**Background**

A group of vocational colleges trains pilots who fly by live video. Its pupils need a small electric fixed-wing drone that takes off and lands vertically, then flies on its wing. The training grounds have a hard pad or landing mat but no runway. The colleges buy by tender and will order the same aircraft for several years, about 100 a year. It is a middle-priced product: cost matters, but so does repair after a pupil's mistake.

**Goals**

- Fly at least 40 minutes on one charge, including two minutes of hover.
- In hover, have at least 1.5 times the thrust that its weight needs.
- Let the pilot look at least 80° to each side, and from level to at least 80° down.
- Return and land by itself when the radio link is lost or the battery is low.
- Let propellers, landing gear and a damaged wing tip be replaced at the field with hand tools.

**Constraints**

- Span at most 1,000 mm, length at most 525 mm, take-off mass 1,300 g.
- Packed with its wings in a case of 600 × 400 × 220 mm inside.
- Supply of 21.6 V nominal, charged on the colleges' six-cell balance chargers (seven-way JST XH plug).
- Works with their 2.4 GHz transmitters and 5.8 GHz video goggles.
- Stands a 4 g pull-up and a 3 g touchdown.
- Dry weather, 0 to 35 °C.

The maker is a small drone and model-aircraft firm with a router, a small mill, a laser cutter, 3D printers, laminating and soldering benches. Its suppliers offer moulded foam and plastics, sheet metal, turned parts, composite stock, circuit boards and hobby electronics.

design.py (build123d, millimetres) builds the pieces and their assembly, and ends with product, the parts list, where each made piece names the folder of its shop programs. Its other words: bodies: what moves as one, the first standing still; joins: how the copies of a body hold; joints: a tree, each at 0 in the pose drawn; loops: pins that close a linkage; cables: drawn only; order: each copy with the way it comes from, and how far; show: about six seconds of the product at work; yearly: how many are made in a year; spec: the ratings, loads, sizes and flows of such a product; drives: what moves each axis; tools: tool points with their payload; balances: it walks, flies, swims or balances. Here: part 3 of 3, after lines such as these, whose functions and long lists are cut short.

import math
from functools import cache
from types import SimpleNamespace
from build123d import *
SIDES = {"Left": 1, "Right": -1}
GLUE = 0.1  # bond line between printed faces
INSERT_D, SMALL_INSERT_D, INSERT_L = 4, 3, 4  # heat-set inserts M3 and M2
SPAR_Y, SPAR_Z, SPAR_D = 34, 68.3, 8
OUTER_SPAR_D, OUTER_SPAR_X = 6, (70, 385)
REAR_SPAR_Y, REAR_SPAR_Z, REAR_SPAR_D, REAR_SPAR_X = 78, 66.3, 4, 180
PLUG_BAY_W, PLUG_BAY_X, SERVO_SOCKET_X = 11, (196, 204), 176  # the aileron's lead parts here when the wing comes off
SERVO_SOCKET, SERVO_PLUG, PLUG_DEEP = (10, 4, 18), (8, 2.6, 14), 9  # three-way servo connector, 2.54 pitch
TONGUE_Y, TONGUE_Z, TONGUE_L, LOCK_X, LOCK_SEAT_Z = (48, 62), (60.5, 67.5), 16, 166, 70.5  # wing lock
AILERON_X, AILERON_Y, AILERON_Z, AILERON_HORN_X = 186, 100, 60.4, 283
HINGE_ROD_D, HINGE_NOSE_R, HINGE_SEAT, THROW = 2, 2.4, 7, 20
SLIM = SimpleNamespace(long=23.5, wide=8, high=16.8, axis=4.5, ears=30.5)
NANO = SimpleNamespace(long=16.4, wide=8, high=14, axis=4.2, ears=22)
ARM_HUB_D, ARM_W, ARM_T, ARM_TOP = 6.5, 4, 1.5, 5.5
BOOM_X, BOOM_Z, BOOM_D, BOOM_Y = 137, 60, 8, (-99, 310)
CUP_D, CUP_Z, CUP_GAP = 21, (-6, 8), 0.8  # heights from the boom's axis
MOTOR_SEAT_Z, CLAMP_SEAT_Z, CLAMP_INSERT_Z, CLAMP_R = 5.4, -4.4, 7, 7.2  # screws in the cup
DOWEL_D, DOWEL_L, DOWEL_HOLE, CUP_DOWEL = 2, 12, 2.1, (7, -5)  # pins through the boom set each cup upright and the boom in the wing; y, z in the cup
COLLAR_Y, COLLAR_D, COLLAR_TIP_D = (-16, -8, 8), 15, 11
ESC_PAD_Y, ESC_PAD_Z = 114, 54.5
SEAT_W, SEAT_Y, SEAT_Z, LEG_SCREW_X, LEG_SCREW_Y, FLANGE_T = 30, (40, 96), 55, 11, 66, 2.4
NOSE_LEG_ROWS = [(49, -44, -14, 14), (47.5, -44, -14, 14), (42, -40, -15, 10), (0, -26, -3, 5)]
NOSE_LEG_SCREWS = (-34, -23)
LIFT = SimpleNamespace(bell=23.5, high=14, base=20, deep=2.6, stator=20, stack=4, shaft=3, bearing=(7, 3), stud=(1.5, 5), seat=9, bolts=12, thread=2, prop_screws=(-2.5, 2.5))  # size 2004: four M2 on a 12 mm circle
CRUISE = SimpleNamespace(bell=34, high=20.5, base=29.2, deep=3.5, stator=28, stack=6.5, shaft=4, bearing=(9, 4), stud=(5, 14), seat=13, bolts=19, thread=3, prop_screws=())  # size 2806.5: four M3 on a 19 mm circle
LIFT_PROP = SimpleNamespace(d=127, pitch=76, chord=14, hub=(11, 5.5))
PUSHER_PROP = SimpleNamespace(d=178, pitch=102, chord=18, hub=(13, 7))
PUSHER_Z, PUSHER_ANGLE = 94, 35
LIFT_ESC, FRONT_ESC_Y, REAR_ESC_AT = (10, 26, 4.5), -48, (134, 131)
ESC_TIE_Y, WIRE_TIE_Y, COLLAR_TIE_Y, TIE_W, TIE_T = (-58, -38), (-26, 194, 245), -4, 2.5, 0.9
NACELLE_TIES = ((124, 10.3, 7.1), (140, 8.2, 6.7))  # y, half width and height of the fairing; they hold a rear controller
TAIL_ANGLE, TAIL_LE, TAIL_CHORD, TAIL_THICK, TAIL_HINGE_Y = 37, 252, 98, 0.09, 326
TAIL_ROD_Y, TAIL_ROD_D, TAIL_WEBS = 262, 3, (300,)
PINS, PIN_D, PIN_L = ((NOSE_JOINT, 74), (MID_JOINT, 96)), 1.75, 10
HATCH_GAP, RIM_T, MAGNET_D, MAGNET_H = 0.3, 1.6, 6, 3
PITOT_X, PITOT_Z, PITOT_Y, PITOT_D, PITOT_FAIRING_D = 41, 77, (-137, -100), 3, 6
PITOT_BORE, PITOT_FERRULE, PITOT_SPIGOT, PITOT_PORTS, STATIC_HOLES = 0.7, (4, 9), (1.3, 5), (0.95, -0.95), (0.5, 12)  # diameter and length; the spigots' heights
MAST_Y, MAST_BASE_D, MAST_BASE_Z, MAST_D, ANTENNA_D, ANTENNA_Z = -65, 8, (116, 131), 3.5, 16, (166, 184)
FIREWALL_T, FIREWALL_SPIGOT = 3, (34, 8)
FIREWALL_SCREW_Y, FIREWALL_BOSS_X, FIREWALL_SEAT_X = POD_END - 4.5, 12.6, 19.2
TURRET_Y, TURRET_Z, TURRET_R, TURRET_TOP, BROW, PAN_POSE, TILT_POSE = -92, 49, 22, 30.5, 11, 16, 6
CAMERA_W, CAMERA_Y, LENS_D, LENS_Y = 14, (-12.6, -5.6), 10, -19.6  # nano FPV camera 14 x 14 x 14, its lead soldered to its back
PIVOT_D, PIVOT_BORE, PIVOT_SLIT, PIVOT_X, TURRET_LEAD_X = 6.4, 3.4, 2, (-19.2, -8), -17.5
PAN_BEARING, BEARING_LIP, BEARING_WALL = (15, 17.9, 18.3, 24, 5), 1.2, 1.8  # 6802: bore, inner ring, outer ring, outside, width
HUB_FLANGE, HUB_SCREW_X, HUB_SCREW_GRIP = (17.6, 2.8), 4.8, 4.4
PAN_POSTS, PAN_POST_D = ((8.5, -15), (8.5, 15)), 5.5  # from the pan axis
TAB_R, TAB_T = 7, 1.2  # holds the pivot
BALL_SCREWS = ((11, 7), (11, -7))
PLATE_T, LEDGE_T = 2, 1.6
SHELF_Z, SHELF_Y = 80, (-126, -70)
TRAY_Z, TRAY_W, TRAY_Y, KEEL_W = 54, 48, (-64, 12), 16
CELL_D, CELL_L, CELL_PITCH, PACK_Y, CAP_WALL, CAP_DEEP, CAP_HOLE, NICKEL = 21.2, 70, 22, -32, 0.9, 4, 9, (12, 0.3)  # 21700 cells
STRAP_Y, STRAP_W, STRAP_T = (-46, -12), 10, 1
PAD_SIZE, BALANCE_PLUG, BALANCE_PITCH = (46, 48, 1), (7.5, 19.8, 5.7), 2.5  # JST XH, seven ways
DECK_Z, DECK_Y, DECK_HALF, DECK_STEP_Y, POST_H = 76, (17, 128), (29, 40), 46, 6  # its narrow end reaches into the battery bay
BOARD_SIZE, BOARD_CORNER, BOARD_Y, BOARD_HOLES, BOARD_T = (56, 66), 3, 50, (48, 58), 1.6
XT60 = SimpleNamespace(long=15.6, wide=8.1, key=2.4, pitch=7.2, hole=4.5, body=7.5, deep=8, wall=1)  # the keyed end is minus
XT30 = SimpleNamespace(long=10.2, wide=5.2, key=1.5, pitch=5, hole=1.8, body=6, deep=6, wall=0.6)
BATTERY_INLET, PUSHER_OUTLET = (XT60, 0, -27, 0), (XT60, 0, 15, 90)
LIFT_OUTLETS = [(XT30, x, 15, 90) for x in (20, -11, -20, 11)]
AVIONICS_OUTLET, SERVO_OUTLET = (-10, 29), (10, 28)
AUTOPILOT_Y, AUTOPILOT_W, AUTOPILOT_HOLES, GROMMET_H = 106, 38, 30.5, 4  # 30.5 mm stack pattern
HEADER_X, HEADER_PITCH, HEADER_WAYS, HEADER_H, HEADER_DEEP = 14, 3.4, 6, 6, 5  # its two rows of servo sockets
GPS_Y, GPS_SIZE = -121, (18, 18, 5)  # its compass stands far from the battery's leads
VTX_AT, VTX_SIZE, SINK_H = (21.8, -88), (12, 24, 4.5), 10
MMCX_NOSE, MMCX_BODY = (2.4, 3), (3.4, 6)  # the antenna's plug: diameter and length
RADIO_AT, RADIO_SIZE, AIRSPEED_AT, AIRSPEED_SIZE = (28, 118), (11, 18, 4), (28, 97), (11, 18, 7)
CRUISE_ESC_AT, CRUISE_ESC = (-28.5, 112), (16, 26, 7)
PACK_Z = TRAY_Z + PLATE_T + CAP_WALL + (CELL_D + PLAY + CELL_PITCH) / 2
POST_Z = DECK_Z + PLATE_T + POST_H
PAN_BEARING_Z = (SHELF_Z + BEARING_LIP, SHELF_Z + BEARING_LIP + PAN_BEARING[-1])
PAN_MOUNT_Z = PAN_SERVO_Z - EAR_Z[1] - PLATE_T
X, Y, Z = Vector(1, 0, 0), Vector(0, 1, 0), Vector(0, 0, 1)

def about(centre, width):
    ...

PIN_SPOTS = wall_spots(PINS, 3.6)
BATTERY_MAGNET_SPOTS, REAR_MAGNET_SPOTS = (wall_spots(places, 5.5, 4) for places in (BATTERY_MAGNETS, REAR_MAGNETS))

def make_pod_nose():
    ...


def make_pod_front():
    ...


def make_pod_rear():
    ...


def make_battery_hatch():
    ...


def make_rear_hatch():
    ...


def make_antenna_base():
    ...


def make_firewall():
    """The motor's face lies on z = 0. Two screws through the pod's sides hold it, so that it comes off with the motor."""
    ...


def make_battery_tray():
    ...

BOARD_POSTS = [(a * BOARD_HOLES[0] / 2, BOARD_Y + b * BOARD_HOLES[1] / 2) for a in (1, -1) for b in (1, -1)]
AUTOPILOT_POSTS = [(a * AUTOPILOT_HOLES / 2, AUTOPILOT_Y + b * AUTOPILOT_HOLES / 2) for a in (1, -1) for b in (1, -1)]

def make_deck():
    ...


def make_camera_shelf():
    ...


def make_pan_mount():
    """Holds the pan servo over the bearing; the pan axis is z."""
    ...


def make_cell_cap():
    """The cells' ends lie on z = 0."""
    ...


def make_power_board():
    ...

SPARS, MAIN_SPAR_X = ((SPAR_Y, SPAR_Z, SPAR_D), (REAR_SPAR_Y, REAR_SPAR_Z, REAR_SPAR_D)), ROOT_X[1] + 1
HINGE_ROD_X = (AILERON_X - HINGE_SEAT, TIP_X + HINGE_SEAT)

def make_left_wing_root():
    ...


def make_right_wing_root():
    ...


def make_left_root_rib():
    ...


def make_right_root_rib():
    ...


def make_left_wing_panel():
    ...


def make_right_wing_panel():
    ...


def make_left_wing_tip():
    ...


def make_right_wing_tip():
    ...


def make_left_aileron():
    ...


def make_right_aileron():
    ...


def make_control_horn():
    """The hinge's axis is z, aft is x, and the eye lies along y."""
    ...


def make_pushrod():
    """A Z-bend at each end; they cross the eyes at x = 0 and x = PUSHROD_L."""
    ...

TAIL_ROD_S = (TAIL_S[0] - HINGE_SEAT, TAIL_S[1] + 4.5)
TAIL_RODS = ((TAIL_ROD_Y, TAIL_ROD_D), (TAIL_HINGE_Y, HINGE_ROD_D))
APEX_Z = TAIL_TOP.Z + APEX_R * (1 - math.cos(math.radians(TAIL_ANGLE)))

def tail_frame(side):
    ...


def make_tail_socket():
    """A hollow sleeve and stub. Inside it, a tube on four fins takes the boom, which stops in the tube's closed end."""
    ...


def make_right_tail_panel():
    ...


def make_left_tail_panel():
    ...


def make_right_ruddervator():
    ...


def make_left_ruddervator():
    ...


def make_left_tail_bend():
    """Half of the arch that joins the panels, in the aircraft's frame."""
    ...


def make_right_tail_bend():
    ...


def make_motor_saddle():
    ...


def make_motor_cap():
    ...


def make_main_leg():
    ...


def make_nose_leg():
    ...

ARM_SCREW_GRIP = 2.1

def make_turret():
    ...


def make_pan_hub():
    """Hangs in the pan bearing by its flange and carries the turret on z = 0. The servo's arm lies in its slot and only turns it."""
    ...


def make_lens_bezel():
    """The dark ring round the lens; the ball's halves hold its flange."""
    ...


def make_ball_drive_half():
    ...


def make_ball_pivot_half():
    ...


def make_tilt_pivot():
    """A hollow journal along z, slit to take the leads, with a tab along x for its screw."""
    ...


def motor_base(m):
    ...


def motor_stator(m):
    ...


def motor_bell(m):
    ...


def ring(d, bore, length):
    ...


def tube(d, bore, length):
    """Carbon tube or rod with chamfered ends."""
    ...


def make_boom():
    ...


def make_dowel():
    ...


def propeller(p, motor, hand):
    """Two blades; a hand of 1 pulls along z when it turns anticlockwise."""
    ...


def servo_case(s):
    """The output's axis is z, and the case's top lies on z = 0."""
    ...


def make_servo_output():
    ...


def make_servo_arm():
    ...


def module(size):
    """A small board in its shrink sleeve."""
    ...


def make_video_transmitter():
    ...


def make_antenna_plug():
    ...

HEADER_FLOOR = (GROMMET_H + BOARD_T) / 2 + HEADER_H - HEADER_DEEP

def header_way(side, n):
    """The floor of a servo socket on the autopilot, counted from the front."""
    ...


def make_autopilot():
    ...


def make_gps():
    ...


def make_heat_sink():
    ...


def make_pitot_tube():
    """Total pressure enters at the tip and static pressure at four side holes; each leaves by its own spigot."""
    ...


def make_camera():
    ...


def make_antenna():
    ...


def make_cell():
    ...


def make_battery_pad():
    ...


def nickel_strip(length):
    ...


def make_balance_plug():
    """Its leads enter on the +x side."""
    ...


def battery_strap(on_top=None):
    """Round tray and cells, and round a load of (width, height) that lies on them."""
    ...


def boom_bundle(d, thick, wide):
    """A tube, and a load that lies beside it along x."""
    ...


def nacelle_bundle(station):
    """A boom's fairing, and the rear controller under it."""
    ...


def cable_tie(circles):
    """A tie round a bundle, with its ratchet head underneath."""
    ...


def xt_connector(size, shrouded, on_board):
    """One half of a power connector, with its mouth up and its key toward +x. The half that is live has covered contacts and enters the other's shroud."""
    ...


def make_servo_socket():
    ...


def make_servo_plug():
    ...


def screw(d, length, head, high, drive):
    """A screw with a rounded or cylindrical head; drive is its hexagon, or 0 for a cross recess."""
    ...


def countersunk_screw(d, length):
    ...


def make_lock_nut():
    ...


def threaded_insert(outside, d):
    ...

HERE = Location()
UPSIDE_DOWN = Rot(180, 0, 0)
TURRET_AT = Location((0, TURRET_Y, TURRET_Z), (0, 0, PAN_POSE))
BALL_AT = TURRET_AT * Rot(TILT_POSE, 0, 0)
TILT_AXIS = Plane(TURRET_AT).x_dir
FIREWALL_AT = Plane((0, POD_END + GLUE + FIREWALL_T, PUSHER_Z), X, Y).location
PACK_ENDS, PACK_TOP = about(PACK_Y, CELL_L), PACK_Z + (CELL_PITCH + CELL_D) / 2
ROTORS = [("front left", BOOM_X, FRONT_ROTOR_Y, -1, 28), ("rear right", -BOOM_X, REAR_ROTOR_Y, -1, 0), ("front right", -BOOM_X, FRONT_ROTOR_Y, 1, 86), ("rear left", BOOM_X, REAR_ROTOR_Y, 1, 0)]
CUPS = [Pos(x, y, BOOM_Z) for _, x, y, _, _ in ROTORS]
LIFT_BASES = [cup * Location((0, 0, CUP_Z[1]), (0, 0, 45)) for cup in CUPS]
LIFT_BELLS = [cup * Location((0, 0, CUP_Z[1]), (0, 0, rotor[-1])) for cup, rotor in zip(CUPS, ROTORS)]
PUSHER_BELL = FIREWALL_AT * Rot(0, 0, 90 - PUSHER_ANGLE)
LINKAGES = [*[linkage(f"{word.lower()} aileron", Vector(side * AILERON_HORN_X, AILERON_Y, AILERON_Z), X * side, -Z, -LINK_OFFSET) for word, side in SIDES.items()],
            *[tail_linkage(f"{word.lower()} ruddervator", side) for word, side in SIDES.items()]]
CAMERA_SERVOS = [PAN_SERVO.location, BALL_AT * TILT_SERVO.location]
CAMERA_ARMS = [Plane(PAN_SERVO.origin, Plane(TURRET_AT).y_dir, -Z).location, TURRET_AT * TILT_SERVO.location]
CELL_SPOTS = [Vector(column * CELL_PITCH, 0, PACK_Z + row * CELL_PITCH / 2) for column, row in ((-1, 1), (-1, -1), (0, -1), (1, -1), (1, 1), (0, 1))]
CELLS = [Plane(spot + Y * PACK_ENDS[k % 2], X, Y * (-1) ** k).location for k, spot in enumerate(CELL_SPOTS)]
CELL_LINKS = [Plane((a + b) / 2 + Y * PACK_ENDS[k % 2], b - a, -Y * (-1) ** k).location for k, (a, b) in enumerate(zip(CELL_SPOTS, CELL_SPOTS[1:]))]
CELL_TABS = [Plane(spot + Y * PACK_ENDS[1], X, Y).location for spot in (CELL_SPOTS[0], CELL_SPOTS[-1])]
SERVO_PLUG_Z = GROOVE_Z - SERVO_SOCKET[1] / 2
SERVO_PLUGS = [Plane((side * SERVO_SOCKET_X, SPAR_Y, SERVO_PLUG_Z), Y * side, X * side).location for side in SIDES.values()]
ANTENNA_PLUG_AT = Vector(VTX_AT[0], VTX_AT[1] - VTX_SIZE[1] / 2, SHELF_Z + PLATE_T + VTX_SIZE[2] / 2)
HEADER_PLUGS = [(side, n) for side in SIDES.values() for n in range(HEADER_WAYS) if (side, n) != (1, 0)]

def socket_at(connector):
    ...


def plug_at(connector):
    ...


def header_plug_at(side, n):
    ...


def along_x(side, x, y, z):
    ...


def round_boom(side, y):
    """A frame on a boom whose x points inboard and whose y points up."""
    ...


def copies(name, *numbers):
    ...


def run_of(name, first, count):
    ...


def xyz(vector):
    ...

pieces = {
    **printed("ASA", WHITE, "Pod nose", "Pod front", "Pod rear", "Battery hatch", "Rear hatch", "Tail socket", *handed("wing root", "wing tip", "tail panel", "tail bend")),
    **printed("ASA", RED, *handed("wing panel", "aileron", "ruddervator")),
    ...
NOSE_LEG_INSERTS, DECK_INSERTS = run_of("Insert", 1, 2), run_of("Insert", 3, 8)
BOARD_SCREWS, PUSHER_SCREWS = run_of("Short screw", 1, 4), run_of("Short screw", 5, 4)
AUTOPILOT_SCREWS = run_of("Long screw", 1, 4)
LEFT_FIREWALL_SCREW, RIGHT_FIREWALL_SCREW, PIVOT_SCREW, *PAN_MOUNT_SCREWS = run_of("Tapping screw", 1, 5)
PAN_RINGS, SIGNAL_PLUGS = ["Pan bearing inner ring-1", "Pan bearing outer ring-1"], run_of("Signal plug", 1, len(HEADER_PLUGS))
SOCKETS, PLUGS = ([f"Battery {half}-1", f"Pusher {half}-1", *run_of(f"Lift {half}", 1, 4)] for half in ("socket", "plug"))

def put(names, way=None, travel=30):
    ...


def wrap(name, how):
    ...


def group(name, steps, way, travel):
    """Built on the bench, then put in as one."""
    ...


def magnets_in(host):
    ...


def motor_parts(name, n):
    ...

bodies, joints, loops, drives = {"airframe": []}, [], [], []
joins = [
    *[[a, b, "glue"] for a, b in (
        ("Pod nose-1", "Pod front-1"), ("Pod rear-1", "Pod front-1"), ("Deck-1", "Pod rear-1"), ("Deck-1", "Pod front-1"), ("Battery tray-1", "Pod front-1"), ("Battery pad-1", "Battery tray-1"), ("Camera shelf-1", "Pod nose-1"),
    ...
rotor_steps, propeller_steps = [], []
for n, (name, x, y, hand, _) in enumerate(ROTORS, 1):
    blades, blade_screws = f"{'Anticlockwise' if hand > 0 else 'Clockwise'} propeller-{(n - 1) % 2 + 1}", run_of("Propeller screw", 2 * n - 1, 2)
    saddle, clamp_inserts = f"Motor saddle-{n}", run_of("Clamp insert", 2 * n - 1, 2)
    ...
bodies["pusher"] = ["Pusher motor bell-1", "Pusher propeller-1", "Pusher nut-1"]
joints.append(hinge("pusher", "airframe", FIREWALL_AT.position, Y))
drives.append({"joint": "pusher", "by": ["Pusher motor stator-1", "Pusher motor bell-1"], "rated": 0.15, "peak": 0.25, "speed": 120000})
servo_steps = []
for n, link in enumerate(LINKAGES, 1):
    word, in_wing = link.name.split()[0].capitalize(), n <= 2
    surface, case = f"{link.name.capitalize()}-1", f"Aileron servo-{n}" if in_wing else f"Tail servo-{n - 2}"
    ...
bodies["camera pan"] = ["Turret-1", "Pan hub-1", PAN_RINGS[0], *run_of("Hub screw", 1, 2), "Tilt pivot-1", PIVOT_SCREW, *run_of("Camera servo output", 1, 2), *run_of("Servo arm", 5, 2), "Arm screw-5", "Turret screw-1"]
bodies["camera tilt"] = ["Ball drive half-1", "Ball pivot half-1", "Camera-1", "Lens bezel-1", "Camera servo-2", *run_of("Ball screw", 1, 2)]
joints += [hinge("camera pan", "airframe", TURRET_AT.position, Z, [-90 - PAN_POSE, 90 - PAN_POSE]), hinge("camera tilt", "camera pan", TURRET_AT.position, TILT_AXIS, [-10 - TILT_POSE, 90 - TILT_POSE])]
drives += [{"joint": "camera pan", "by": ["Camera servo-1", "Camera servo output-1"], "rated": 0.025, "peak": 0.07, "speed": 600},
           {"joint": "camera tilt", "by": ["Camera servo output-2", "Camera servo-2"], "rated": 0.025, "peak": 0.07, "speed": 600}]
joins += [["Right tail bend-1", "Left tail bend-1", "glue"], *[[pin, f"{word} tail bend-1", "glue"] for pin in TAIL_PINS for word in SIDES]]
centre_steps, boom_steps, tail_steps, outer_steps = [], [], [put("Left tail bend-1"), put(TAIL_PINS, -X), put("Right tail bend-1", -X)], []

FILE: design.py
for n, (word, side) in enumerate(SIDES.items(), 1):
    root, rib, panel, tip, fin, bend = (f"{word} {name}-1" for name in ("wing root", "root rib", "wing panel", "wing tip", "tail panel", "tail bend"))
    plug, plug_socket = f"Aileron plug-{n}", f"Aileron socket-{n}"
    boom, socket, spar, out, down_panel = f"Boom-{n}", f"Tail socket-{n}", f"Outer spar-{n}", X * side, -LINKAGES[n + 1].span
    leg_inserts, leg_screws, lock_insert, lock_screw = run_of("Insert", 9 + 2 * n, 2), run_of("Short screw", 7 + 2 * n, 2), f"Insert-{14 + n}", f"Long screw-{4 + n}"
    controller_ties, wire_ties, tail_rods = run_of("Controller tie", 2 * n - 1, 2), run_of("Wire tie", 3 * n - 2, 3), [f"Tail rod-{n}", f"Ruddervator rod-{n}"]
    joins += [[a, b, "glue"] for a, b in (
        (root, "Pod front-1"), (root, "Pod rear-1"), (root, "Main spar-1"), (root, "Rear spar-1"), (rib, root), (boom, root), (spar, panel), (tip, panel), (tip, spar), (plug_socket, panel),
        (f"Aileron rod-{n}", panel), (f"Aileron rod-{n}", tip), (socket, boom), (fin, socket), (fin, bend), (tail_rods[0], fin), *[(pin, host) for pin in tail_rods for host in (socket, bend)])]
    fairing_ties = [f"Fairing tie-{n}", f"Fairing end tie-{n}"]
    joins += [*[[tie, held, "tie"] for tie in fairing_ties for held in (root, f"Lift controller-{n + 2}")],
              *[[insert, root, "press"] for insert in leg_inserts], [lock_insert, rib, "press"], [plug, plug_socket, "press"], [f"Collar tie-{n}", root, "tie"],
              *[[tie, boom, "tie"] for tie in controller_ties + wire_ties], *[[tie, f"Lift controller-{n}", "tie"] for tie in controller_ties]]
    centre_steps += [*group(f"{word} root", [put(root), put(leg_inserts, -Z)], out, 140), *group(f"{word} rib", [put(rib), put(lock_insert, Z)], out, 40),
                     put(boom, -Y, 400), put(f"Boom dowel-{n + 4}", -Z), put(f"Main leg-{n}", -Z), put(leg_screws, -Z)]
    boom_steps += [put(f"Lift controller-{n}", -out, 15), put(f"Lift controller-{n + 2}", -Z), *[wrap(tie, "tied") for tie in [*controller_ties, *fairing_ties, *wire_ties, f"Collar tie-{n}"]]]
    tail_steps += [put(tail_rods, down_panel), put(fin, down_panel, 160), put(f"{word} ruddervator-1", down_panel, 160), put(socket, down_panel), *servo_steps[n + 1]]
    outer_steps += [*group(f"{word} wing", [put(panel), put(spar, -out, 260), put(f"{word} aileron-1", Y, 40), put(f"Aileron rod-{n}", out, 190), put(tip, out, 70), *servo_steps[n - 1], put(plug_socket, -Z)], out, 130),
                    put(lock_screw, Z), {"put": [plug], "path": [xyz(-out * (PLUG_DEEP + 1)), xyz(-Z * 20)]}]

nose_steps = [
    put("Pod nose-1"), put(magnets_in("Pod nose-1"), Z), put("Pitot tube-1", -Y),
    *group("shelf", [put("Camera shelf-1"), put(PAN_RINGS, Z), put("Pan hub-1", Z),
                     *group("pan servo", [put("Pan mount-1"), put(["Camera servo-1", "Camera servo output-1"], Z), put("Servo arm-5", -Z), put("Arm screw-5", -Z)], Z, 30), put(PAN_MOUNT_SCREWS, Z),
                     put(["Video transmitter-1", "Satellite receiver-1"], Z), put("Heat sink-1", Z)], Y, 80),
    put("Turret-1", -Z, 50), put(run_of("Hub screw", 1, 2), -Z, 50),
    *group("ball", [put("Ball drive half-1"), put(["Camera servo-2", "Camera servo output-2"], -TILT_AXIS), *group("camera", [put("Camera-1"), put("Lens bezel-1", -Plane(BALL_AT).y_dir)], -TILT_AXIS, 30),
                    put("Ball pivot half-1", -TILT_AXIS), put(run_of("Ball screw", 1, 2), -TILT_AXIS), put("Servo arm-6", TILT_AXIS)], -Z, 50),
    put("Turret screw-1", TILT_AXIS), put("Tilt pivot-1", -TILT_AXIS), put(PIVOT_SCREW, -TILT_AXIS)]
rear_steps = [
    put("Pod rear-1"), put(magnets_in("Pod rear-1"), Z),
    *group("deck", [put("Deck-1"), put(DECK_INSERTS, Z), *group("board", [put("Power board-1"), put(SOCKETS, Z)], Z, 30), put(BOARD_SCREWS, Z), put("Autopilot-1", Z), put(AUTOPILOT_SCREWS, Z),
                    put(["Radio receiver-1", "Airspeed sensor-1"], Z)], -Y, 140),
    *group("pusher", [put("Firewall-1"), put(motor_parts("Pusher motor", 1), Y), put(PUSHER_SCREWS, -Y)], Y, 30), put(LEFT_FIREWALL_SCREW, X), put(RIGHT_FIREWALL_SCREW, -X),
    {"put": ["Pusher controller-1"], "path": [xyz(Z * 16), xyz(-X * CRUISE_ESC_AT[0]), xyz(Z * 50)]}]  # soldered to its motor on the bench, it comes in through the rear hatch's opening with its plugs
pack_steps = [put(run_of("Cell", 1, 6)), put(copies("Cell link", 1, 3, 5), -Y), put([*copies("Cell link", 2, 4), *run_of("Cell tab", 1, 2)], Y),
              put("Cell cap-1", -Y), put("Cell cap-2", Y)]
order = [
    put("Pod front-1"), put(magnets_in("Pod front-1"), Z), put("Battery tray-1", Z, 90),
    *group("nose leg", [put("Nose leg-1"), put(NOSE_LEG_INSERTS, Z)], -Z, 20), put(run_of("Nose leg screw", 1, 2), Z, 90), put("Battery pad-1", Z, 90),
    put(run_of("Alignment pin", 1, 2), -Y), put(run_of("Alignment pin", 3, 2), Y), *group("nose", nose_steps, -Y, 30), *group("rear", rear_steps, Y, 40),
    put(["Main spar-1", "Rear spar-1"], X, 260), *centre_steps, *rotor_steps, put("Pusher propeller-1", Y), put("Pusher nut-1", Y), *group("tail", tail_steps, Y, 100), *boom_steps, *outer_steps,
    put([*PLUGS[1:], *SIGNAL_PLUGS], Z, 50),  # the leads from the booms come in through the wing stubs with their plugs on
    *group("battery", pack_steps, Z, 90), put("Balance plug-1", Z, 50), wrap("Battery strap-1", "threaded"), wrap("Plug strap-1", "threaded"),
    {"put": ["Antenna plug-1"], "path": [xyz(-Y * (MMCX_NOSE[1] + 1)), xyz(Z * 8 - X * 6), xyz(Z * 40)]}, put("Battery plug-1", Z, 50),  # the transmitter never runs without its antenna
    *group("battery hatch", [put("Battery hatch-1"), put(magnets_in("Battery hatch-1"), -Z), put("Antenna base-1", Z), put("Antenna-1", Z)], Z, 60),
    *group("rear hatch", [put("Rear hatch-1"), put(magnets_in("Rear hatch-1"), -Z)], Z, 30),
    *propeller_steps]

# Supply. 21.6 V rail: six cells (70 A, 140 A for 5 s), 12 AWG leads, the XT60 plug under the battery hatch (the hard disconnect) and the power board's shunts.
#   It carries 17 A in hover, 68 A with all five motors at full throttle, and 106 A for the moment in which all reach their peak torque.
#   The autopilot is set to throttle the pusher back, so that the steady sum stays below the 60 A of the battery plug.
#   As in any flight pack, no fuse or cut-out lies in it: the controllers limit their own current, the autopilot lands on low voltage, and the charger watches each cell through the balance plug.
#   Each lift controller (18 A peak) has an XT30 outlet and 20 AWG cores and phases; the pusher's (34 A peak) has an XT60 outlet, 14 AWG cores and 16 AWG phases.
# 5 V avionics rail: a 5 A converter on the power board, by a JST XH plug (3 A) to the autopilot, which passes it on to both receivers, airspeed sensor, camera and video transmitter; 0.9 A.
# 5 V servo rail: a second 5 A converter, by a JST VH plug (10 A) to the autopilot's servo sockets; 4.2 A with all six servos stalled.
# Signals: autopilot outputs 1 to 5 to the controllers, 6 to 9 to the surface servos, 10 and 11 to pan and tilt; serial ports to the receivers; I2C to the airspeed sensor and compass.
#   A transmitter switch disarms all motors. The motors have no brakes or encoders.
def lead(kind, *stretches, finish="black rubber", flat=0):
    """The cores of one lead, bundled along stretches of (body, points). At as many first points as flat says, three cores lie side by side."""
    cores, d = kind
    stops = [(body, Vector(point)) for body, points in stretches for point in points]
    legs = [b - a for (_, a), (_, b) in zip(stops, stops[1:])]
    across, spread, paths = Z, d / 2 / math.sin(math.pi / cores) if cores > 1 else 0, [[] for _ in range(cores)]
    for n, ((body, point), before, after) in enumerate(zip(stops, [legs[0], *legs], [*legs, legs[-1]])):
        way = (before + after).normalized()
        across = (across - way * across.dot(way)).normalized()
        for k, path in enumerate(paths):
            aside = way.cross(across) * d * (0, 1, -1)[k] if n < flat else across.rotate(Axis((0, 0, 0), way), 360 * k / cores) * spread
            path.append([body, xyz(point + aside), xyz(way)])
    return [{"d": d, "finish": finish, "through": path} for path in paths]


def fixed(points, side=1):
    return "airframe", [(side * x, y, z) for x, y, z in points]


def in_turret(body, points):
    frame = BALL_AT if body == "camera tilt" else TURRET_AT
    return body, [(frame * Pos(point)).position for point in points]


def on_tail(side, points):
    return [(tail_frame(side) * Pos(s, y, -side * up)).position for s, y, up in points]


BATTERY, POWER, PHASES, PUSHER_POWER, PUSHER_PHASES = (1, 4.4), (2, 1.8), (3, 1.8), (2, 3.4), (3, 2.7)
FEED, UNIT, SIGNAL, COAX, HOSE = (4, 1.3), (3, 0.7), (1, 0.8), (1, 1.4), (1, 1.8)
PLUG_BACK_X, SOCKET_BACK_X = SERVO_SOCKET_X + PLUG_DEEP - SERVO_PLUG[2], SERVO_SOCKET_X + SERVO_SOCKET[2]
HEADER_TOP, XT30_TOP, XT60_TOP = POST_Z + HEADER_FLOOR + SERVO_PLUG[2], plug_at(LIFT_OUTLETS[0]).position.Z, plug_at(BATTERY_INLET).position.Z
OUTLETS_Y, INLET_AT_Y = BOARD_Y + PUSHER_OUTLET[2], BOARD_Y + BATTERY_INLET[2]
PHASES_Z = BOOM_Z + CUP_Z[1] + PHASES[1] / 2  # a lift motor's phases lie flat on its saddle, clear of the turning bell


def from_header(n):
    """Out of a plug on the autopilot's left row."""
    y = AUTOPILOT_Y + header_way(1, n).Y
    return [(HEADER_X, y, HEADER_TOP), (HEADER_X + 0.6, y - 0.3, HEADER_TOP + 4), (HEADER_X + 6, y - 2, HEADER_TOP + 6 + 0.5 * n)]


def to_groove(lane):
    """From the autopilot, past the power board and down into the wing's groove."""
    across = 31 + 2 * lane
    return [*from_header(5 - lane), (30 - 0.4 * lane, 94 - lane, 100 - 1.5 * lane), (31 + 1.5 * lane, 78, 88), (31 + 1.5 * lane, 54, 83), (31 + 1.5 * lane, 43.5, 77), (32 + 1.5 * lane, 41, 65),
            (40, across + 0.5, 58.2), (48, across, 58.6), (58, across, 58.6), (100, across, 58.5)]


cables = []
for side in SIDES.values():
    cables += [
        *lead(POWER, fixed([(20, OUTLETS_Y, XT30_TOP), (20.4, 63.5, 109), (24, 56, 112), (30, 44, 105), (34.5, 32, 90), (36, 26.5, 77), (37.5, 26.8, 66.5), (41.5, 30.3, 61.5), (48, 31.3, 61.1), (58, 31.3, 61.1),
                            (100, 31.3, 61), (112, 31.3, 57), (121, 24, 54.4), (124.3, 10, 55.3), (126.5, -6, 57), (130.5, -17, 59), (131.6, -26, 59.3), (131.2, -35, 59)], side)),  # front controller
        *lead(POWER, fixed([(11, OUTLETS_Y, XT30_TOP), (11.4, 63.5, 110), (16, 54, 114), (24, 42, 107), (30, 32, 92), (31.8, 26.5, 78), (32.5, 26.8, 66), (35, 32, 61), (42, 36.2, 61.1), (48, 36.5, 61.1), (58, 36.5, 61.1),
                            (96, 36.5, 61), (107, 36.5, 56.3), (115, 46, 54.3), (117.5, 66, 54.5), (118, 92, 54), (127, 109, 50.5), (132, 118, 52)], side)),  # rear controller
        *lead(PHASES, fixed([(BOOM_X, -81, PHASES_Z), (136, -76, 68.7), (132.6, -70.5, 66.5), (130.6, -65, 61.7), (130.7, -61, 60)], side), flat=2),
        *lead(PHASES, fixed([(BOOM_X, 167, PHASES_Z), (135, 162, 68.6), (131.5, 156.8, 64.8), (129.2, 154, 61), (129.2, 150.5, 54.8), (131, 144, 52)], side), flat=2),
        *lead(SIGNAL, fixed([*to_groove(0), (108, 30.5, 56.1), (120, 21, 56.3), (125, 8, 57.6), (127.5, -6, 59.2), (130.3, -20, 61.3), (131.3, -28, 61.5), (131, -35, 62)], side)),
        *lead(SIGNAL, fixed([*to_groove(2), (109, 36, 54), (113, 47, 55.8), (115, 66, 56.1), (116, 94, 55.5), (124, 110, 52), (129.5, 118, 52)], side)),
        *lead(UNIT, fixed([*to_groove(1), (112, 33, 55), (122, 33.5, 52), (137, 34, 49.7), (149, 34, 52.5), (157, 34, 56.5), (164, 34, SERVO_PLUG_Z), (PLUG_BACK_X, 34, SERVO_PLUG_Z)], side)),  # to the aileron's plug
        *lead(UNIT, fixed([(SOCKET_BACK_X, 34, SERVO_PLUG_Z), (230, 34, 61), (240, 34, 61.2), (246, 35.2, 61.3), (251, 39, 61.4), (256, 41.7, 61.5), (262, 42.2, 61.5), (266, 45.5, 61.5)], side)),  # aileron
        *lead(UNIT, fixed([*to_groove(3), (106, 37.5, 55.3), (111, 47, 55.6), (113, 66, 56), (114, 96, 55.4), (122, 126, 54), (125, 150, 55), (125, 175, 58), (130, 188, 60), (131.5, 196, 60), (131.5, 243, 60), (129.7, 251, 59)], side),
              ("airframe", on_tail(side, [(18, 258, -6), (29, 264, -5.5), (32.5, 271.5, -3.5)])))]  # ruddervator


def past_pack(z):
    """Forward along the left wall, beside the battery."""
    return [(39.5, 70, z + 3), (40.5, 30, z), (37, 0, z), (36, -56, z), (35.8, -67, z)]

def from_avionics(x):
    """Out of the autopilot's front socket."""
    return [(x, AUTOPILOT_Y - 16, 91.3), (x + 1, AUTOPILOT_Y - 17, 96), (x + 12, 84, 99 + x / 3), (30, 77, 96)]


def through_turret(lane):
    """From a loop over the shelf, which is long enough for the whole pan, through both axes of the turret."""
    return [fixed([(29, -74, 88 + lane), (25.5 - lane, -78.5 + 2 * lane, 95), (22 - lane, -83 + lane, 103.5), (19 - lane, -89 + lane, 106), (17.3 - lane, -94.5 + lane, 101), (16.8 - lane, -96.5, 87)], -1),
            in_turret("camera pan", [(TURRET_LEAD_X + lane, 0, TURRET_TOP), (TURRET_LEAD_X + lane, 0, 5), (-16.2 + 0.7 * lane, 0, 1.4 + 0.7 * lane), (-13, 0, lane)])]


def battery_lead(side, *corners, finish="black rubber"):
    """From a tab, aslant through the cap and in one wide loop down into the battery's plug; it bends round three times its diameter."""
    d, pin = BATTERY[1], (side * XT60.pitch / 2, INLET_AT_Y)
    line = FilletPolyline(*corners, (side * LOOP_X, BEHIND_CAP, LOOP_Z), (*pin, LOOP_Z), (*pin, XT60_TOP), radius=3 * d)
    stops = [(line, 0), *[(arc, k / 4) for arc in line.order_edges().filter_by(GeomType.CIRCLE) for k in range(5)], (line, 1)]
    return {"d": d, "finish": finish, "through": [["airframe", xyz(edge @ t), xyz(edge % t)] for edge, t in stops]}


def from_cell(n, end, *way, beside=(0, 0, 0)):
    """From the strip on the front (0) or rear (1) end of a cell, out through the cap and along the way."""
    x, _, z = CELL_SPOTS[n - 1] + beside
    return fixed([(x, PACK_ENDS[end] + (2 * end - 1) * NICKEL[1], z), *way])


def to_balance_plug(way):
    """Into one way of the balance plug: the even ones along the top of the pack from its rear, the odd ones from its front, low between two cells."""
    x, y, z = 13.6 - 0.6 * way, STRAP_Y[1] + (way - 3) * BALANCE_PITCH, PACK_TOP + 1.5
    if way % 2:
        ahead = [(x, PACK_ENDS[0] - 1, z + 0.4), (x, -62, z + 0.2), (x, STRAP_Y[0] - 7, z - 4), (x, STRAP_Y[0] + 7, z - 4), (x, y - 9, z - 4), (x, y - 3, z - 2.2), (x - 2.5, y - 0.2, z - 1.4)]
    else:
        ahead = [(x, PACK_ENDS[1] + 1, z + 0.4), (x, y + 3, z + 0.1), (x - 2, y + 0.3, z + 0.2)]
    return [*ahead, (BALANCE_PLUG[0] / 2, y, z + 1)]


TAP_FRONT, TAP_REAR = PACK_ENDS[0] - 2.2, PACK_ENDS[1] + 2.4
TAB_Y, TAB_Z, BEHIND_CAP, LOOP_X, LOOP_Z = PACK_ENDS[1] + NICKEL[1], CELL_SPOTS[0].Z, PACK_ENDS[1] + 3.7, 28, 123
cables += [
    *lead(UNIT, fixed([*from_avionics(8), *past_pack(85)], -1), *through_turret(-0.75), in_turret("camera tilt", [(-9, 0, -0.75), (-6.8, -1.5, -0.7), (-5.8, -4.6, 0), (-3, CAMERA_Y[1], 0)])),  # camera
    *lead(UNIT, fixed([*from_header(1), (27, 88, 101), *past_pack(86.6)], -1), *through_turret(0.75), in_turret("camera tilt", [(-9, 0, 0.75), (-7, 0, 1.5), (-5, 0, 2)])),  # tilt servo
    *lead(UNIT, fixed([*from_header(0), (26, 86, 103), *past_pack(88.2), (31, -72.5, 92), (19, -74, 100), (5, -75.5, 104.5), (0, -79.8, 104.5)], -1)),  # pan servo
    *lead(UNIT, fixed([*from_avionics(4), *past_pack(83.4), (31.5, -73, 83.6), (24, -82, 83.4), (22, -100, 83.4), (17, -111, 83.4), (9, -117, 83.4)], -1)),  # satellite receiver
    *lead(UNIT, fixed([*from_avionics(1), *past_pack(85), (30.5, -72, 84.5), (25, -76, 84.3)])),  # video transmitter
    battery_lead(-1, (1 - CELL_PITCH, TAB_Y, TAB_Z - 3), (-CELL_PITCH, BEHIND_CAP, TAB_Z + 0.7), finish="red rubber"),
    battery_lead(1, (-3, TAB_Y, TAB_Z), (0.9, BEHIND_CAP, TAB_Z), (LOOP_X, BEHIND_CAP, TAB_Z)),
    # A tap from each link and each end, in the order of a JST XH balance plug: minus on the first way, one cell more on each next way, plus on the last
    *lead(SIGNAL, from_cell(6, 1, (3, TAP_REAR, 93.5), (11, TAP_REAR, 96), (13.5, TAP_REAR, 99.5), *to_balance_plug(0), beside=(-1, 0, 3))),
    *lead(SIGNAL, from_cell(5, 0, (19, TAP_FRONT, 92), (13.5, TAP_FRONT, 99), *to_balance_plug(1))),
    *lead(SIGNAL, from_cell(4, 1, (18, TAP_REAR, 70), (-3, TAP_REAR, 81), (-7, TAP_REAR, 90), (-2, TAP_REAR, 95.5), (9, TAP_REAR, 97.5), (12, TAP_REAR, 99.8), *to_balance_plug(2))),
    *lead(SIGNAL, from_cell(4, 0, (20, TAP_FRONT, 71), (13, TAP_FRONT, 85), (11.8, TAP_FRONT, 99), *to_balance_plug(3))),
    *lead(SIGNAL, from_cell(2, 1, (-20, TAP_REAR, 71), (-10, TAP_REAR, 90), (-3, TAP_REAR, 97), (8.5, TAP_REAR, 99.5), *to_balance_plug(4))),
    *lead(SIGNAL, from_cell(1, 0, (-18, TAP_FRONT, 91), (2, TAP_FRONT, 96), (9, TAP_FRONT, 99.5), *to_balance_plug(5))),
    *lead(SIGNAL, from_cell(1, 1, (-17.8, TAP_REAR, 92), (-5, TAP_REAR, 98.5), (7, TAP_REAR, 101), *to_balance_plug(6), beside=(3, 0, -1)), finish="red rubber"),
    *lead(PUSHER_POWER, fixed([(0, OUTLETS_Y, XT60_TOP), (-0.6, 66, 116), (-8, 71.5, 122), (-18, 79, 116), (-25, 85, 98), (-28.5, 91, 85), (-28.5, 99, 81.7)])),
    *lead(PUSHER_PHASES, fixed([(-28.5, 125, 81.5), (-27, 138, 82), (-17, 168, 83), (-9, 190, 85.5), (-8.2, 200, 85.8), (-8.2, 206, 85.8), (-8.6, 209, 85.4)])),
    *lead(SIGNAL, fixed([*from_header(1)[:2], (8, 100.6, 111), (-12, 93.5, 98), (-20, 94, 89), (-23, 99, 83.5)])),  # pusher controller
    *lead(FEED, fixed([(AVIONICS_OUTLET[0], BOARD_Y + AVIONICS_OUTLET[1], 86), (-10, 79.5, 97), (-7, 84.5, 102), (-2.5, 89, 98), (-2, 90, 91.3)]), finish="red rubber"),  # avionics rail and the sense lines
    *lead(POWER, fixed([(SERVO_OUTLET[0], BOARD_Y + SERVO_OUTLET[1], 86), (10, 78.5, 100), (9, 84, 105), (8, 89, 100), (8, 90, 91.3)]), finish="red rubber"),  # servo rail
    *lead(UNIT, fixed([(4, 122, 91.3), (6, 123, 96), (17, 124, 95), (25, 122, 87), (27, 121, 82)])),  # radio receiver
    *lead(UNIT, fixed([(8, 122, 91.3), (10, 121.5, 95), (20, 119, 94), (26, 110, 89), (27, 104, 85)])),  # airspeed sensor
    *lead(COAX, fixed([ANTENNA_PLUG_AT - Y * MMCX_BODY[1], (21, -111, 86), (17, -113, 92), (14, -107, 99.5), (13.5, -96, 104), (14, -83, 108), (15, -60, 111), (15, -42, 113), (10, -31, 113), (0, -28, 112),
                       (-8, -35, 110), (-7, -46, 107), (-2, -57, 105.5), (0, -63, 107.5), (0, MAST_Y, 111.5), (0, MAST_Y, MAST_BASE_Z[0] - 1)]))]  # its loop over the pack lets the hatch be laid aside with the antenna plugged in
for up, port_x in zip(PITOT_PORTS, (26, 30)):  # total and static pressure, to the sensor's two ports
    cables += lead(HOSE, fixed([(PITOT_X, PITOT_Y[1], PITOT_Z + up), (37, -93, PITOT_Z + up), (31.5, -84, 76.4 + up), (32.5, -75, 76.4 + up), (34.7, -70, 77.6 + up), (35, -65, 79.8 + up),
                                (36, -56, 81 + up), (37, 0, 81.5 + up), (40.5, 30, 82 + up), (39, 60, 82 + up), (port_x + 4, 80, 82.5 + up), (port_x, AIRSPEED_AT[1] - AIRSPEED_SIZE[1] / 2, 82)]), finish="clear")

SPIN = {f"{name} rotor": 1 for name, *_ in ROTORS}
product = {
    "name": "FPV VTOL fixed-wing drone",
    "yearly": 100,
    "pieces": pieces, "bodies": bodies, "joins": joins, "joints": joints, "loops": loops, "drives": drives, "cables": cables, "order": order,
    "balances": True,
    "tools": [{"on": "Camera-1", "at": xyz((BALL_AT * Pos(0, LENS_Y, 0)).position), "payload_kg": 0}],
    "show": [
        {"move": dict.fromkeys(SPIN, 1080), "seconds": 1.2, "steady": True},
        {"move": {**dict.fromkeys(SPIN, 2160), "pusher": 720, "left ruddervator servo": -THROW, "right ruddervator servo": -THROW, "camera tilt": 45}, "seconds": 1.2, "steady": True},
        {"move": {"pusher": 1800, "left aileron servo": THROW, "right aileron servo": -THROW, "right ruddervator servo": THROW, "camera pan": 60}, "seconds": 1.2, "steady": True},
        {"move": {"pusher": 2880, "left aileron servo": -THROW, "right aileron servo": THROW, "left ruddervator servo": THROW, "right ruddervator servo": -THROW, "camera pan": -70, "camera tilt": 80}, "seconds": 1.2, "steady": True},
        {"move": {**dict.fromkeys(SPIN, 3240), "pusher": 3240, **{f"{link.name} servo": 0 for link in LINKAGES}, "camera pan": 0, "camera tilt": 0}, "seconds": 1.2, "steady": True}],
    "spec": {"size": [1000, 525, None], "grams": 1300, "volts": 21.6},
}

if __name__ == "__main__":
    both = SIDES.values()
    saddle, cap, main_leg, tail_socket, horn, pushrod, cell_cap = make_motor_saddle(), make_motor_cap(), make_main_leg(), make_tail_socket(), make_control_horn(), make_pushrod(), make_cell_cap()
    boom, dowel, outer_spar = make_boom(), make_dowel(), tube(OUTER_SPAR_D - 0.1, OUTER_SPAR_D - 2, OUTER_SPAR_X[1] - OUTER_SPAR_X[0])
    aileron_rod, tail_rod, ruddervator_rod = tube(HINGE_ROD_D, 0, HINGE_ROD_X[1] - HINGE_ROD_X[0]), *(tube(d, 0, TAIL_ROD_S[1] - TAIL_ROD_S[0]) for _, d in TAIL_RODS)
    lift_base, lift_stator, lift_bell, lift_bearing = motor_base(LIFT), motor_stator(LIFT), motor_bell(LIFT), ring(LIFT.bearing[0], LIFT.shaft, LIFT.bearing[1])
    pusher_bearing = ring(CRUISE.bearing[0], CRUISE.shaft, CRUISE.bearing[1])
    clockwise, anticlockwise = propeller(LIFT_PROP, LIFT, -1), propeller(LIFT_PROP, LIFT, 1)
    aileron_servo, tail_servo, camera_servo, output, camera_output, arm = servo_case(SLIM), servo_case(SLIM), servo_case(NANO), make_servo_output(), make_servo_output(), make_servo_arm()
    lift_controller, cell, cell_link, cell_tab = module(LIFT_ESC), make_cell(), nickel_strip(CELL_PITCH), nickel_strip(0)
    lift_socket, lift_plug, signal_plug, hub_screw = xt_connector(XT30, False, True), xt_connector(XT30, True, False), make_servo_plug(), screw(2.2, 9.5, 4.2, 1.8, 0)
    controller_tie, wire_tie, collar_tie = cable_tie(boom_bundle(BOOM_D, LIFT_ESC[2], LIFT_ESC[0])), cable_tie(boom_bundle(BOOM_D, 3, 5)), cable_tie([(0, 0, COLLAR_D / 2)])
    fairing_tie, fairing_end_tie = (cable_tie(nacelle_bundle(station)) for station in NACELLE_TIES)
    pin, magnet, insert, clamp_insert = ring(PIN_D, 0, PIN_L), ring(MAGNET_D, 0, MAGNET_H), threaded_insert(INSERT_D, 3), threaded_insert(SMALL_INSERT_D, 2)
    servo_socket, servo_plug, clamp_screw, tapping_screw = make_servo_socket(), make_servo_plug(), screw(2, 10, 4, 1.6, 0), screw(2.2, 6.5, 4.2, 1.8, 0)
    motor_screw, propeller_screw, arm_screw, turret_screw = screw(2, 5, 4, 1.6, 0), screw(2, 8, 4, 1.6, 0), screw(2, 4, 4, 1.6, 0), screw(2, 6, 4, 1.6, 0)
    ball_screw, short_screw, long_screw, leg_screw = screw(2.2, 9.5, 4.2, 1.8, 0), screw(3, 6, 5.7, 1.65, 2), screw(3, 8, 5.7, 1.65, 2), countersunk_screw(3, 10)
    leg_screws = [Pos(side * x, LEG_SCREW_Y, SEAT_Z) * UPSIDE_DOWN for side in both for x in about(BOOM_X, 2 * LEG_SCREW_X)]
    locks = [Pos(side * LOCK_X, sum(TONGUE_Y) / 2, 0) for side in both]
    assembly = Compound(children=[
        HERE * make_pod_front(),  # Pod front-1
        HERE * make_pod_nose(),  # Pod nose-1
        HERE * make_pod_rear(),  # Pod rear-1
        HERE * make_battery_hatch(),  # Battery hatch-1
        HERE * make_rear_hatch(),  # Rear hatch-1
        *[Plane(spot - Y * PIN_L / 2, z_dir=Y).location * pin for spot in PIN_SPOTS],  # Alignment pin
        *[Pos(spot + Z * lift) * magnet for lift in (-MAGNET_H, 0) for spot in BATTERY_MAGNET_SPOTS + REAR_MAGNET_SPOTS],  # Magnet
        Pos(0, MAST_Y, MAST_BASE_Z[0] + 2) * make_antenna_base(),  # Antenna base-1
        Pos(0, MAST_Y, 0) * make_antenna(),  # Antenna-1
        Plane((PITOT_X, PITOT_Y[0], PITOT_Z), Z, Y).location * make_pitot_tube(),  # Pitot tube-1
        HERE * make_nose_leg(),  # Nose leg-1
        Pos(0, 0, TRAY_Z) * make_battery_tray(),  # Battery tray-1
        *[Pos(0, y, NOSE_LEG_ROWS[0][0]) * insert for y in NOSE_LEG_SCREWS],  # Insert
        *[Pos(0, y, TRAY_Z) * leg_screw for y in NOSE_LEG_SCREWS],  # Nose leg screw
        Pos(0, sum(STRAP_Y) / 2, TRAY_Z + PLATE_T) * make_battery_pad(),  # Battery pad-1
        *[place * cell for place in CELLS],  # Cell
        *[place * cell_link for place in CELL_LINKS],  # Cell link
        *[place * cell_tab for place in CELL_TABS],  # Cell tab
        *[Plane((0, y, PACK_Z), X, way).location * cell_cap for y, way in zip(PACK_ENDS, (Y, -Y))],  # Cell cap
        Pos(0, STRAP_Y[1], PACK_TOP) * make_balance_plug(),  # Balance plug-1
        Plane((0, STRAP_Y[0], PACK_Z), X, -Y).location * battery_strap(),  # Battery strap-1
        Plane((0, STRAP_Y[1], PACK_Z), X, -Y).location * battery_strap(BALANCE_PLUG[::2]),  # Plug strap-1
        Pos(0, 0, DECK_Z) * make_deck(),  # Deck-1
        *[Pos(x, y, POST_Z) * insert for x, y in BOARD_POSTS + AUTOPILOT_POSTS],  # Insert
        Pos(0, BOARD_Y, POST_Z) * make_power_board(),  # Power board-1
        socket_at(BATTERY_INLET) * xt_connector(XT60, True, True),  # Battery socket-1
        plug_at(BATTERY_INLET) * xt_connector(XT60, False, False),  # Battery plug-1
        socket_at(PUSHER_OUTLET) * xt_connector(XT60, False, True),  # Pusher socket-1
        plug_at(PUSHER_OUTLET) * xt_connector(XT60, True, False),  # Pusher plug-1
        *[socket_at(outlet) * lift_socket for outlet in LIFT_OUTLETS],  # Lift socket
        *[plug_at(outlet) * lift_plug for outlet in LIFT_OUTLETS],  # Lift plug
        *[Pos(x, y, POST_Z + BOARD_T) * short_screw for x, y in BOARD_POSTS],  # Short screw
        Pos(0, AUTOPILOT_Y, POST_Z) * make_autopilot(),  # Autopilot-1
        *[Pos(x, y, POST_Z + GROMMET_H) * long_screw for x, y in AUTOPILOT_POSTS],  # Long screw
        *[header_plug_at(*way) * signal_plug for way in HEADER_PLUGS],  # Signal plug
        Pos(*RADIO_AT, DECK_Z + PLATE_T) * module(RADIO_SIZE),  # Radio receiver-1
        Pos(*AIRSPEED_AT, DECK_Z + PLATE_T) * module(AIRSPEED_SIZE),  # Airspeed sensor-1
        Pos(*CRUISE_ESC_AT, DECK_Z + PLATE_T) * module(CRUISE_ESC),  # Pusher controller-1
        FIREWALL_AT * make_firewall(),  # Firewall-1
        *[along_x(side, FIREWALL_SEAT_X, FIREWALL_SCREW_Y, PUSHER_Z) * tapping_screw for side in both],  # Tapping screw
        FIREWALL_AT * motor_base(CRUISE),  # Pusher motor base-1
        FIREWALL_AT * motor_stator(CRUISE),  # Pusher motor stator-1
        *[FIREWALL_AT * Pos(0, 0, z) * pusher_bearing for z in (0.5, CRUISE.high - 3.5 - CRUISE.bearing[1])],  # Pusher motor bearing
        PUSHER_BELL * motor_bell(CRUISE),  # Pusher motor bell-1
        PUSHER_BELL * Pos(0, 0, CRUISE.high) * propeller(PUSHER_PROP, CRUISE, -1),  # Pusher propeller-1
        PUSHER_BELL * Pos(0, 0, CRUISE.high + PUSHER_PROP.hub[1]) * make_lock_nut(),  # Pusher nut-1
        *[FIREWALL_AT * place * Pos(0, 0, -FIREWALL_T) * UPSIDE_DOWN * short_screw for place in PolarLocations(CRUISE.bolts / 2, 4)],  # Short screw
        Pos(0, 0, SHELF_Z) * make_camera_shelf(),  # Camera shelf-1
        Pos(0, GPS_Y, SHELF_Z + PLATE_T) * make_gps(),  # Satellite receiver-1
        Pos(*VTX_AT, SHELF_Z + PLATE_T) * make_video_transmitter(),  # Video transmitter-1
        Plane(ANTENNA_PLUG_AT, z_dir=Y).location * make_antenna_plug(),  # Antenna plug-1
        Pos(*VTX_AT, SHELF_Z + PLATE_T + VTX_SIZE[2]) * make_heat_sink(),  # Heat sink-1
        TURRET_AT * make_turret(),  # Turret-1
        BALL_AT * make_ball_drive_half(),  # Ball drive half-1
        BALL_AT * make_ball_pivot_half(),  # Ball pivot half-1
        TURRET_AT * Plane((PIVOT_X[0], 0, 0), -Z, X).location * make_tilt_pivot(),  # Tilt pivot-1
        TURRET_AT * along_x(-1, -PIVOT_X[0], 0, -TAB_R) * tapping_screw,  # Tapping screw-3
        Pos(0, TURRET_Y, PAN_BEARING_Z[0]) * ring(PAN_BEARING[1], PAN_BEARING[0], PAN_BEARING[-1]),  # Pan bearing inner ring-1
        Pos(0, TURRET_Y, PAN_BEARING_Z[0]) * ring(PAN_BEARING[3], PAN_BEARING[2], PAN_BEARING[-1]),  # Pan bearing outer ring-1
        TURRET_AT * Pos(0, 0, TURRET_TOP) * make_pan_hub(),  # Pan hub-1
        *[TURRET_AT * Pos(x, 0, TURRET_TOP - HUB_SCREW_GRIP) * UPSIDE_DOWN * hub_screw for x in (HUB_SCREW_X, -HUB_SCREW_X)],  # Hub screw
        Pos(0, TURRET_Y, PAN_MOUNT_Z) * make_pan_mount(),  # Pan mount-1
        *[Pos(x, TURRET_Y + y, PAN_MOUNT_Z + PLATE_T) * tapping_screw for x, y in PAN_POSTS],  # Tapping screw
        BALL_AT * make_camera(),  # Camera-1
        BALL_AT * make_lens_bezel(),  # Lens bezel-1
        *[BALL_AT * along_x(-1, 3, y, z) * ball_screw for y, z in BALL_SCREWS],  # Ball screw
        *[place * camera_servo for place in CAMERA_SERVOS],  # Camera servo
        *[place * camera_output for place in CAMERA_ARMS],  # Camera servo output
        CAMERA_ARMS[1] * Pos(0, 0, ARM_TOP + ARM_SCREW_GRIP) * turret_screw,  # Turret screw-1
        along_x(1, -MAIN_SPAR_X, SPAR_Y, SPAR_Z) * tube(SPAR_D, OUTER_SPAR_D, 2 * MAIN_SPAR_X),  # Main spar-1
        along_x(1, -REAR_SPAR_X, REAR_SPAR_Y, REAR_SPAR_Z) * tube(REAR_SPAR_D, REAR_SPAR_D - 2, 2 * REAR_SPAR_X),  # Rear spar-1
        *[along_x(side, OUTER_SPAR_X[0], SPAR_Y, SPAR_Z) * outer_spar for side in both],  # Outer spar
        HERE * make_left_wing_root(),  # Left wing root-1
        HERE * make_right_wing_root(),  # Right wing root-1
        HERE * make_left_root_rib(),  # Left root rib-1
        HERE * make_right_root_rib(),  # Right root rib-1
        HERE * make_left_wing_panel(),  # Left wing panel-1
        HERE * make_right_wing_panel(),  # Right wing panel-1
        HERE * make_left_wing_tip(),  # Left wing tip-1
        HERE * make_right_wing_tip(),  # Right wing tip-1
        HERE * make_left_aileron(),  # Left aileron-1
        HERE * make_right_aileron(),  # Right aileron-1
        *[along_x(side, HINGE_ROD_X[0], AILERON_Y, AILERON_Z) * aileron_rod for side in both],  # Aileron rod
        *[Pos(side * BOOM_X, 0, 0) * main_leg for side in both],  # Main leg
        *[place * insert for place in leg_screws],  # Insert
        *[place * Pos(0, 0, FLANGE_T) * short_screw for place in leg_screws],  # Short screw
        *[place * Pos(0, 0, TONGUE_Z[1]) * insert for place in locks],  # Insert
        *[place * Pos(0, 0, LOCK_SEAT_Z) * long_screw for place in locks],  # Long screw
        *[Plane((side * BOOM_X, BOOM_Y[0], BOOM_Z), X, Y).location * boom for side in both],  # Boom
        *[cup * Pos(0, *CUP_DOWEL) * dowel for cup in CUPS],  # Boom dowel
        *[Pos(side * BOOM_X, LEG_SCREW_Y, SEAT_Z + GLUE) * dowel for side in both],  # Boom dowel
        *[place * saddle for place in CUPS],  # Motor saddle
        *[place * cap for place in CUPS],  # Motor cap
        *[cup * place * Pos(0, 0, CLAMP_INSERT_Z) * clamp_insert for cup in CUPS for place in PolarLocations(CLAMP_R, 2)],  # Clamp insert
        *[cup * place * Pos(0, 0, CLAMP_SEAT_Z) * UPSIDE_DOWN * clamp_screw for cup in CUPS for place in PolarLocations(CLAMP_R, 2)],  # Clamp screw
        *[cup * place * Pos(0, 0, MOTOR_SEAT_Z) * UPSIDE_DOWN * motor_screw for cup in CUPS for place in PolarLocations(LIFT.bolts / 2, 4, 45)],  # Lift motor screw
        *[place * lift_base for place in LIFT_BASES],  # Lift motor base
        *[place * lift_stator for place in LIFT_BASES],  # Lift motor stator
        *[place * Pos(0, 0, z) * lift_bearing for place in LIFT_BASES for z in (0.5, LIFT.high - 3.5 - LIFT.bearing[1])],  # Lift motor bearing
        *[place * lift_bell for place in LIFT_BELLS],  # Lift motor bell
        *[place * Pos(0, 0, LIFT.high) * clockwise for place in LIFT_BELLS[:2]],  # Clockwise propeller
        *[place * Pos(0, 0, LIFT.high) * anticlockwise for place in LIFT_BELLS[2:]],  # Anticlockwise propeller
        *[place * Pos(x, 0, LIFT.high + LIFT_PROP.hub[1]) * propeller_screw for place in LIFT_BELLS for x in LIFT.prop_screws],  # Propeller screw
        *[Plane((side * (BOOM_X - BOOM_D / 2), FRONT_ESC_Y, BOOM_Z), Z, -X * side).location * lift_controller for side in both],  # Lift controller
        *[Pos(side * REAR_ESC_AT[0], REAR_ESC_AT[1], ESC_PAD_Z) * UPSIDE_DOWN * lift_controller for side in both],  # Lift controller
        *[round_boom(side, y) * controller_tie for side in both for y in ESC_TIE_Y],  # Controller tie
        *[round_boom(side, y) * wire_tie for side in both for y in WIRE_TIE_Y],  # Wire tie
        *[round_boom(side, COLLAR_TIE_Y) * collar_tie for side in both],  # Collar tie
        *[round_boom(side, NACELLE_TIES[0][0]) * fairing_tie for side in both],  # Fairing tie
        *[round_boom(side, NACELLE_TIES[1][0]) * fairing_end_tie for side in both],  # Fairing end tie
        *[tail_frame(side) * tail_socket for side in both],  # Tail socket
        tail_frame(1) * make_left_tail_panel(),  # Left tail panel-1
        tail_frame(-1) * make_right_tail_panel(),  # Right tail panel-1
        tail_frame(1) * make_left_ruddervator(),  # Left ruddervator-1
        tail_frame(-1) * make_right_ruddervator(),  # Right ruddervator-1
        HERE * make_left_tail_bend(),  # Left tail bend-1
        HERE * make_right_tail_bend(),  # Right tail bend-1
        *[along_x(1, -PIN_L / 2, y, APEX_Z) * pin for y, _ in TAIL_RODS],  # Alignment pin
        *[tail_frame(side) * along_x(1, TAIL_ROD_S[0], TAIL_ROD_Y, 0) * tail_rod for side in both],  # Tail rod
        *[tail_frame(side) * along_x(1, TAIL_ROD_S[0], TAIL_HINGE_Y, 0) * ruddervator_rod for side in both],  # Ruddervator rod
        *[link.servo * aileron_servo for link in LINKAGES[:2]],  # Aileron servo
        *[place * servo_socket for place in SERVO_PLUGS],  # Aileron socket
        *[place * servo_plug for place in SERVO_PLUGS],  # Aileron plug
        *[link.servo * tail_servo for link in LINKAGES[2:]],  # Tail servo
        *[link.arm * output for link in LINKAGES],  # Servo output
        *[place * arm for place in [link.arm for link in LINKAGES] + CAMERA_ARMS],  # Servo arm
        *[place * Pos(0, 0, ARM_TOP) * arm_screw for place in [link.arm for link in LINKAGES] + CAMERA_ARMS[:1]],  # Arm screw
        *[link.pushrod * pushrod for link in LINKAGES],  # Pushrod
        *[link.horn * horn for link in LINKAGES],  # Control horn
    ])
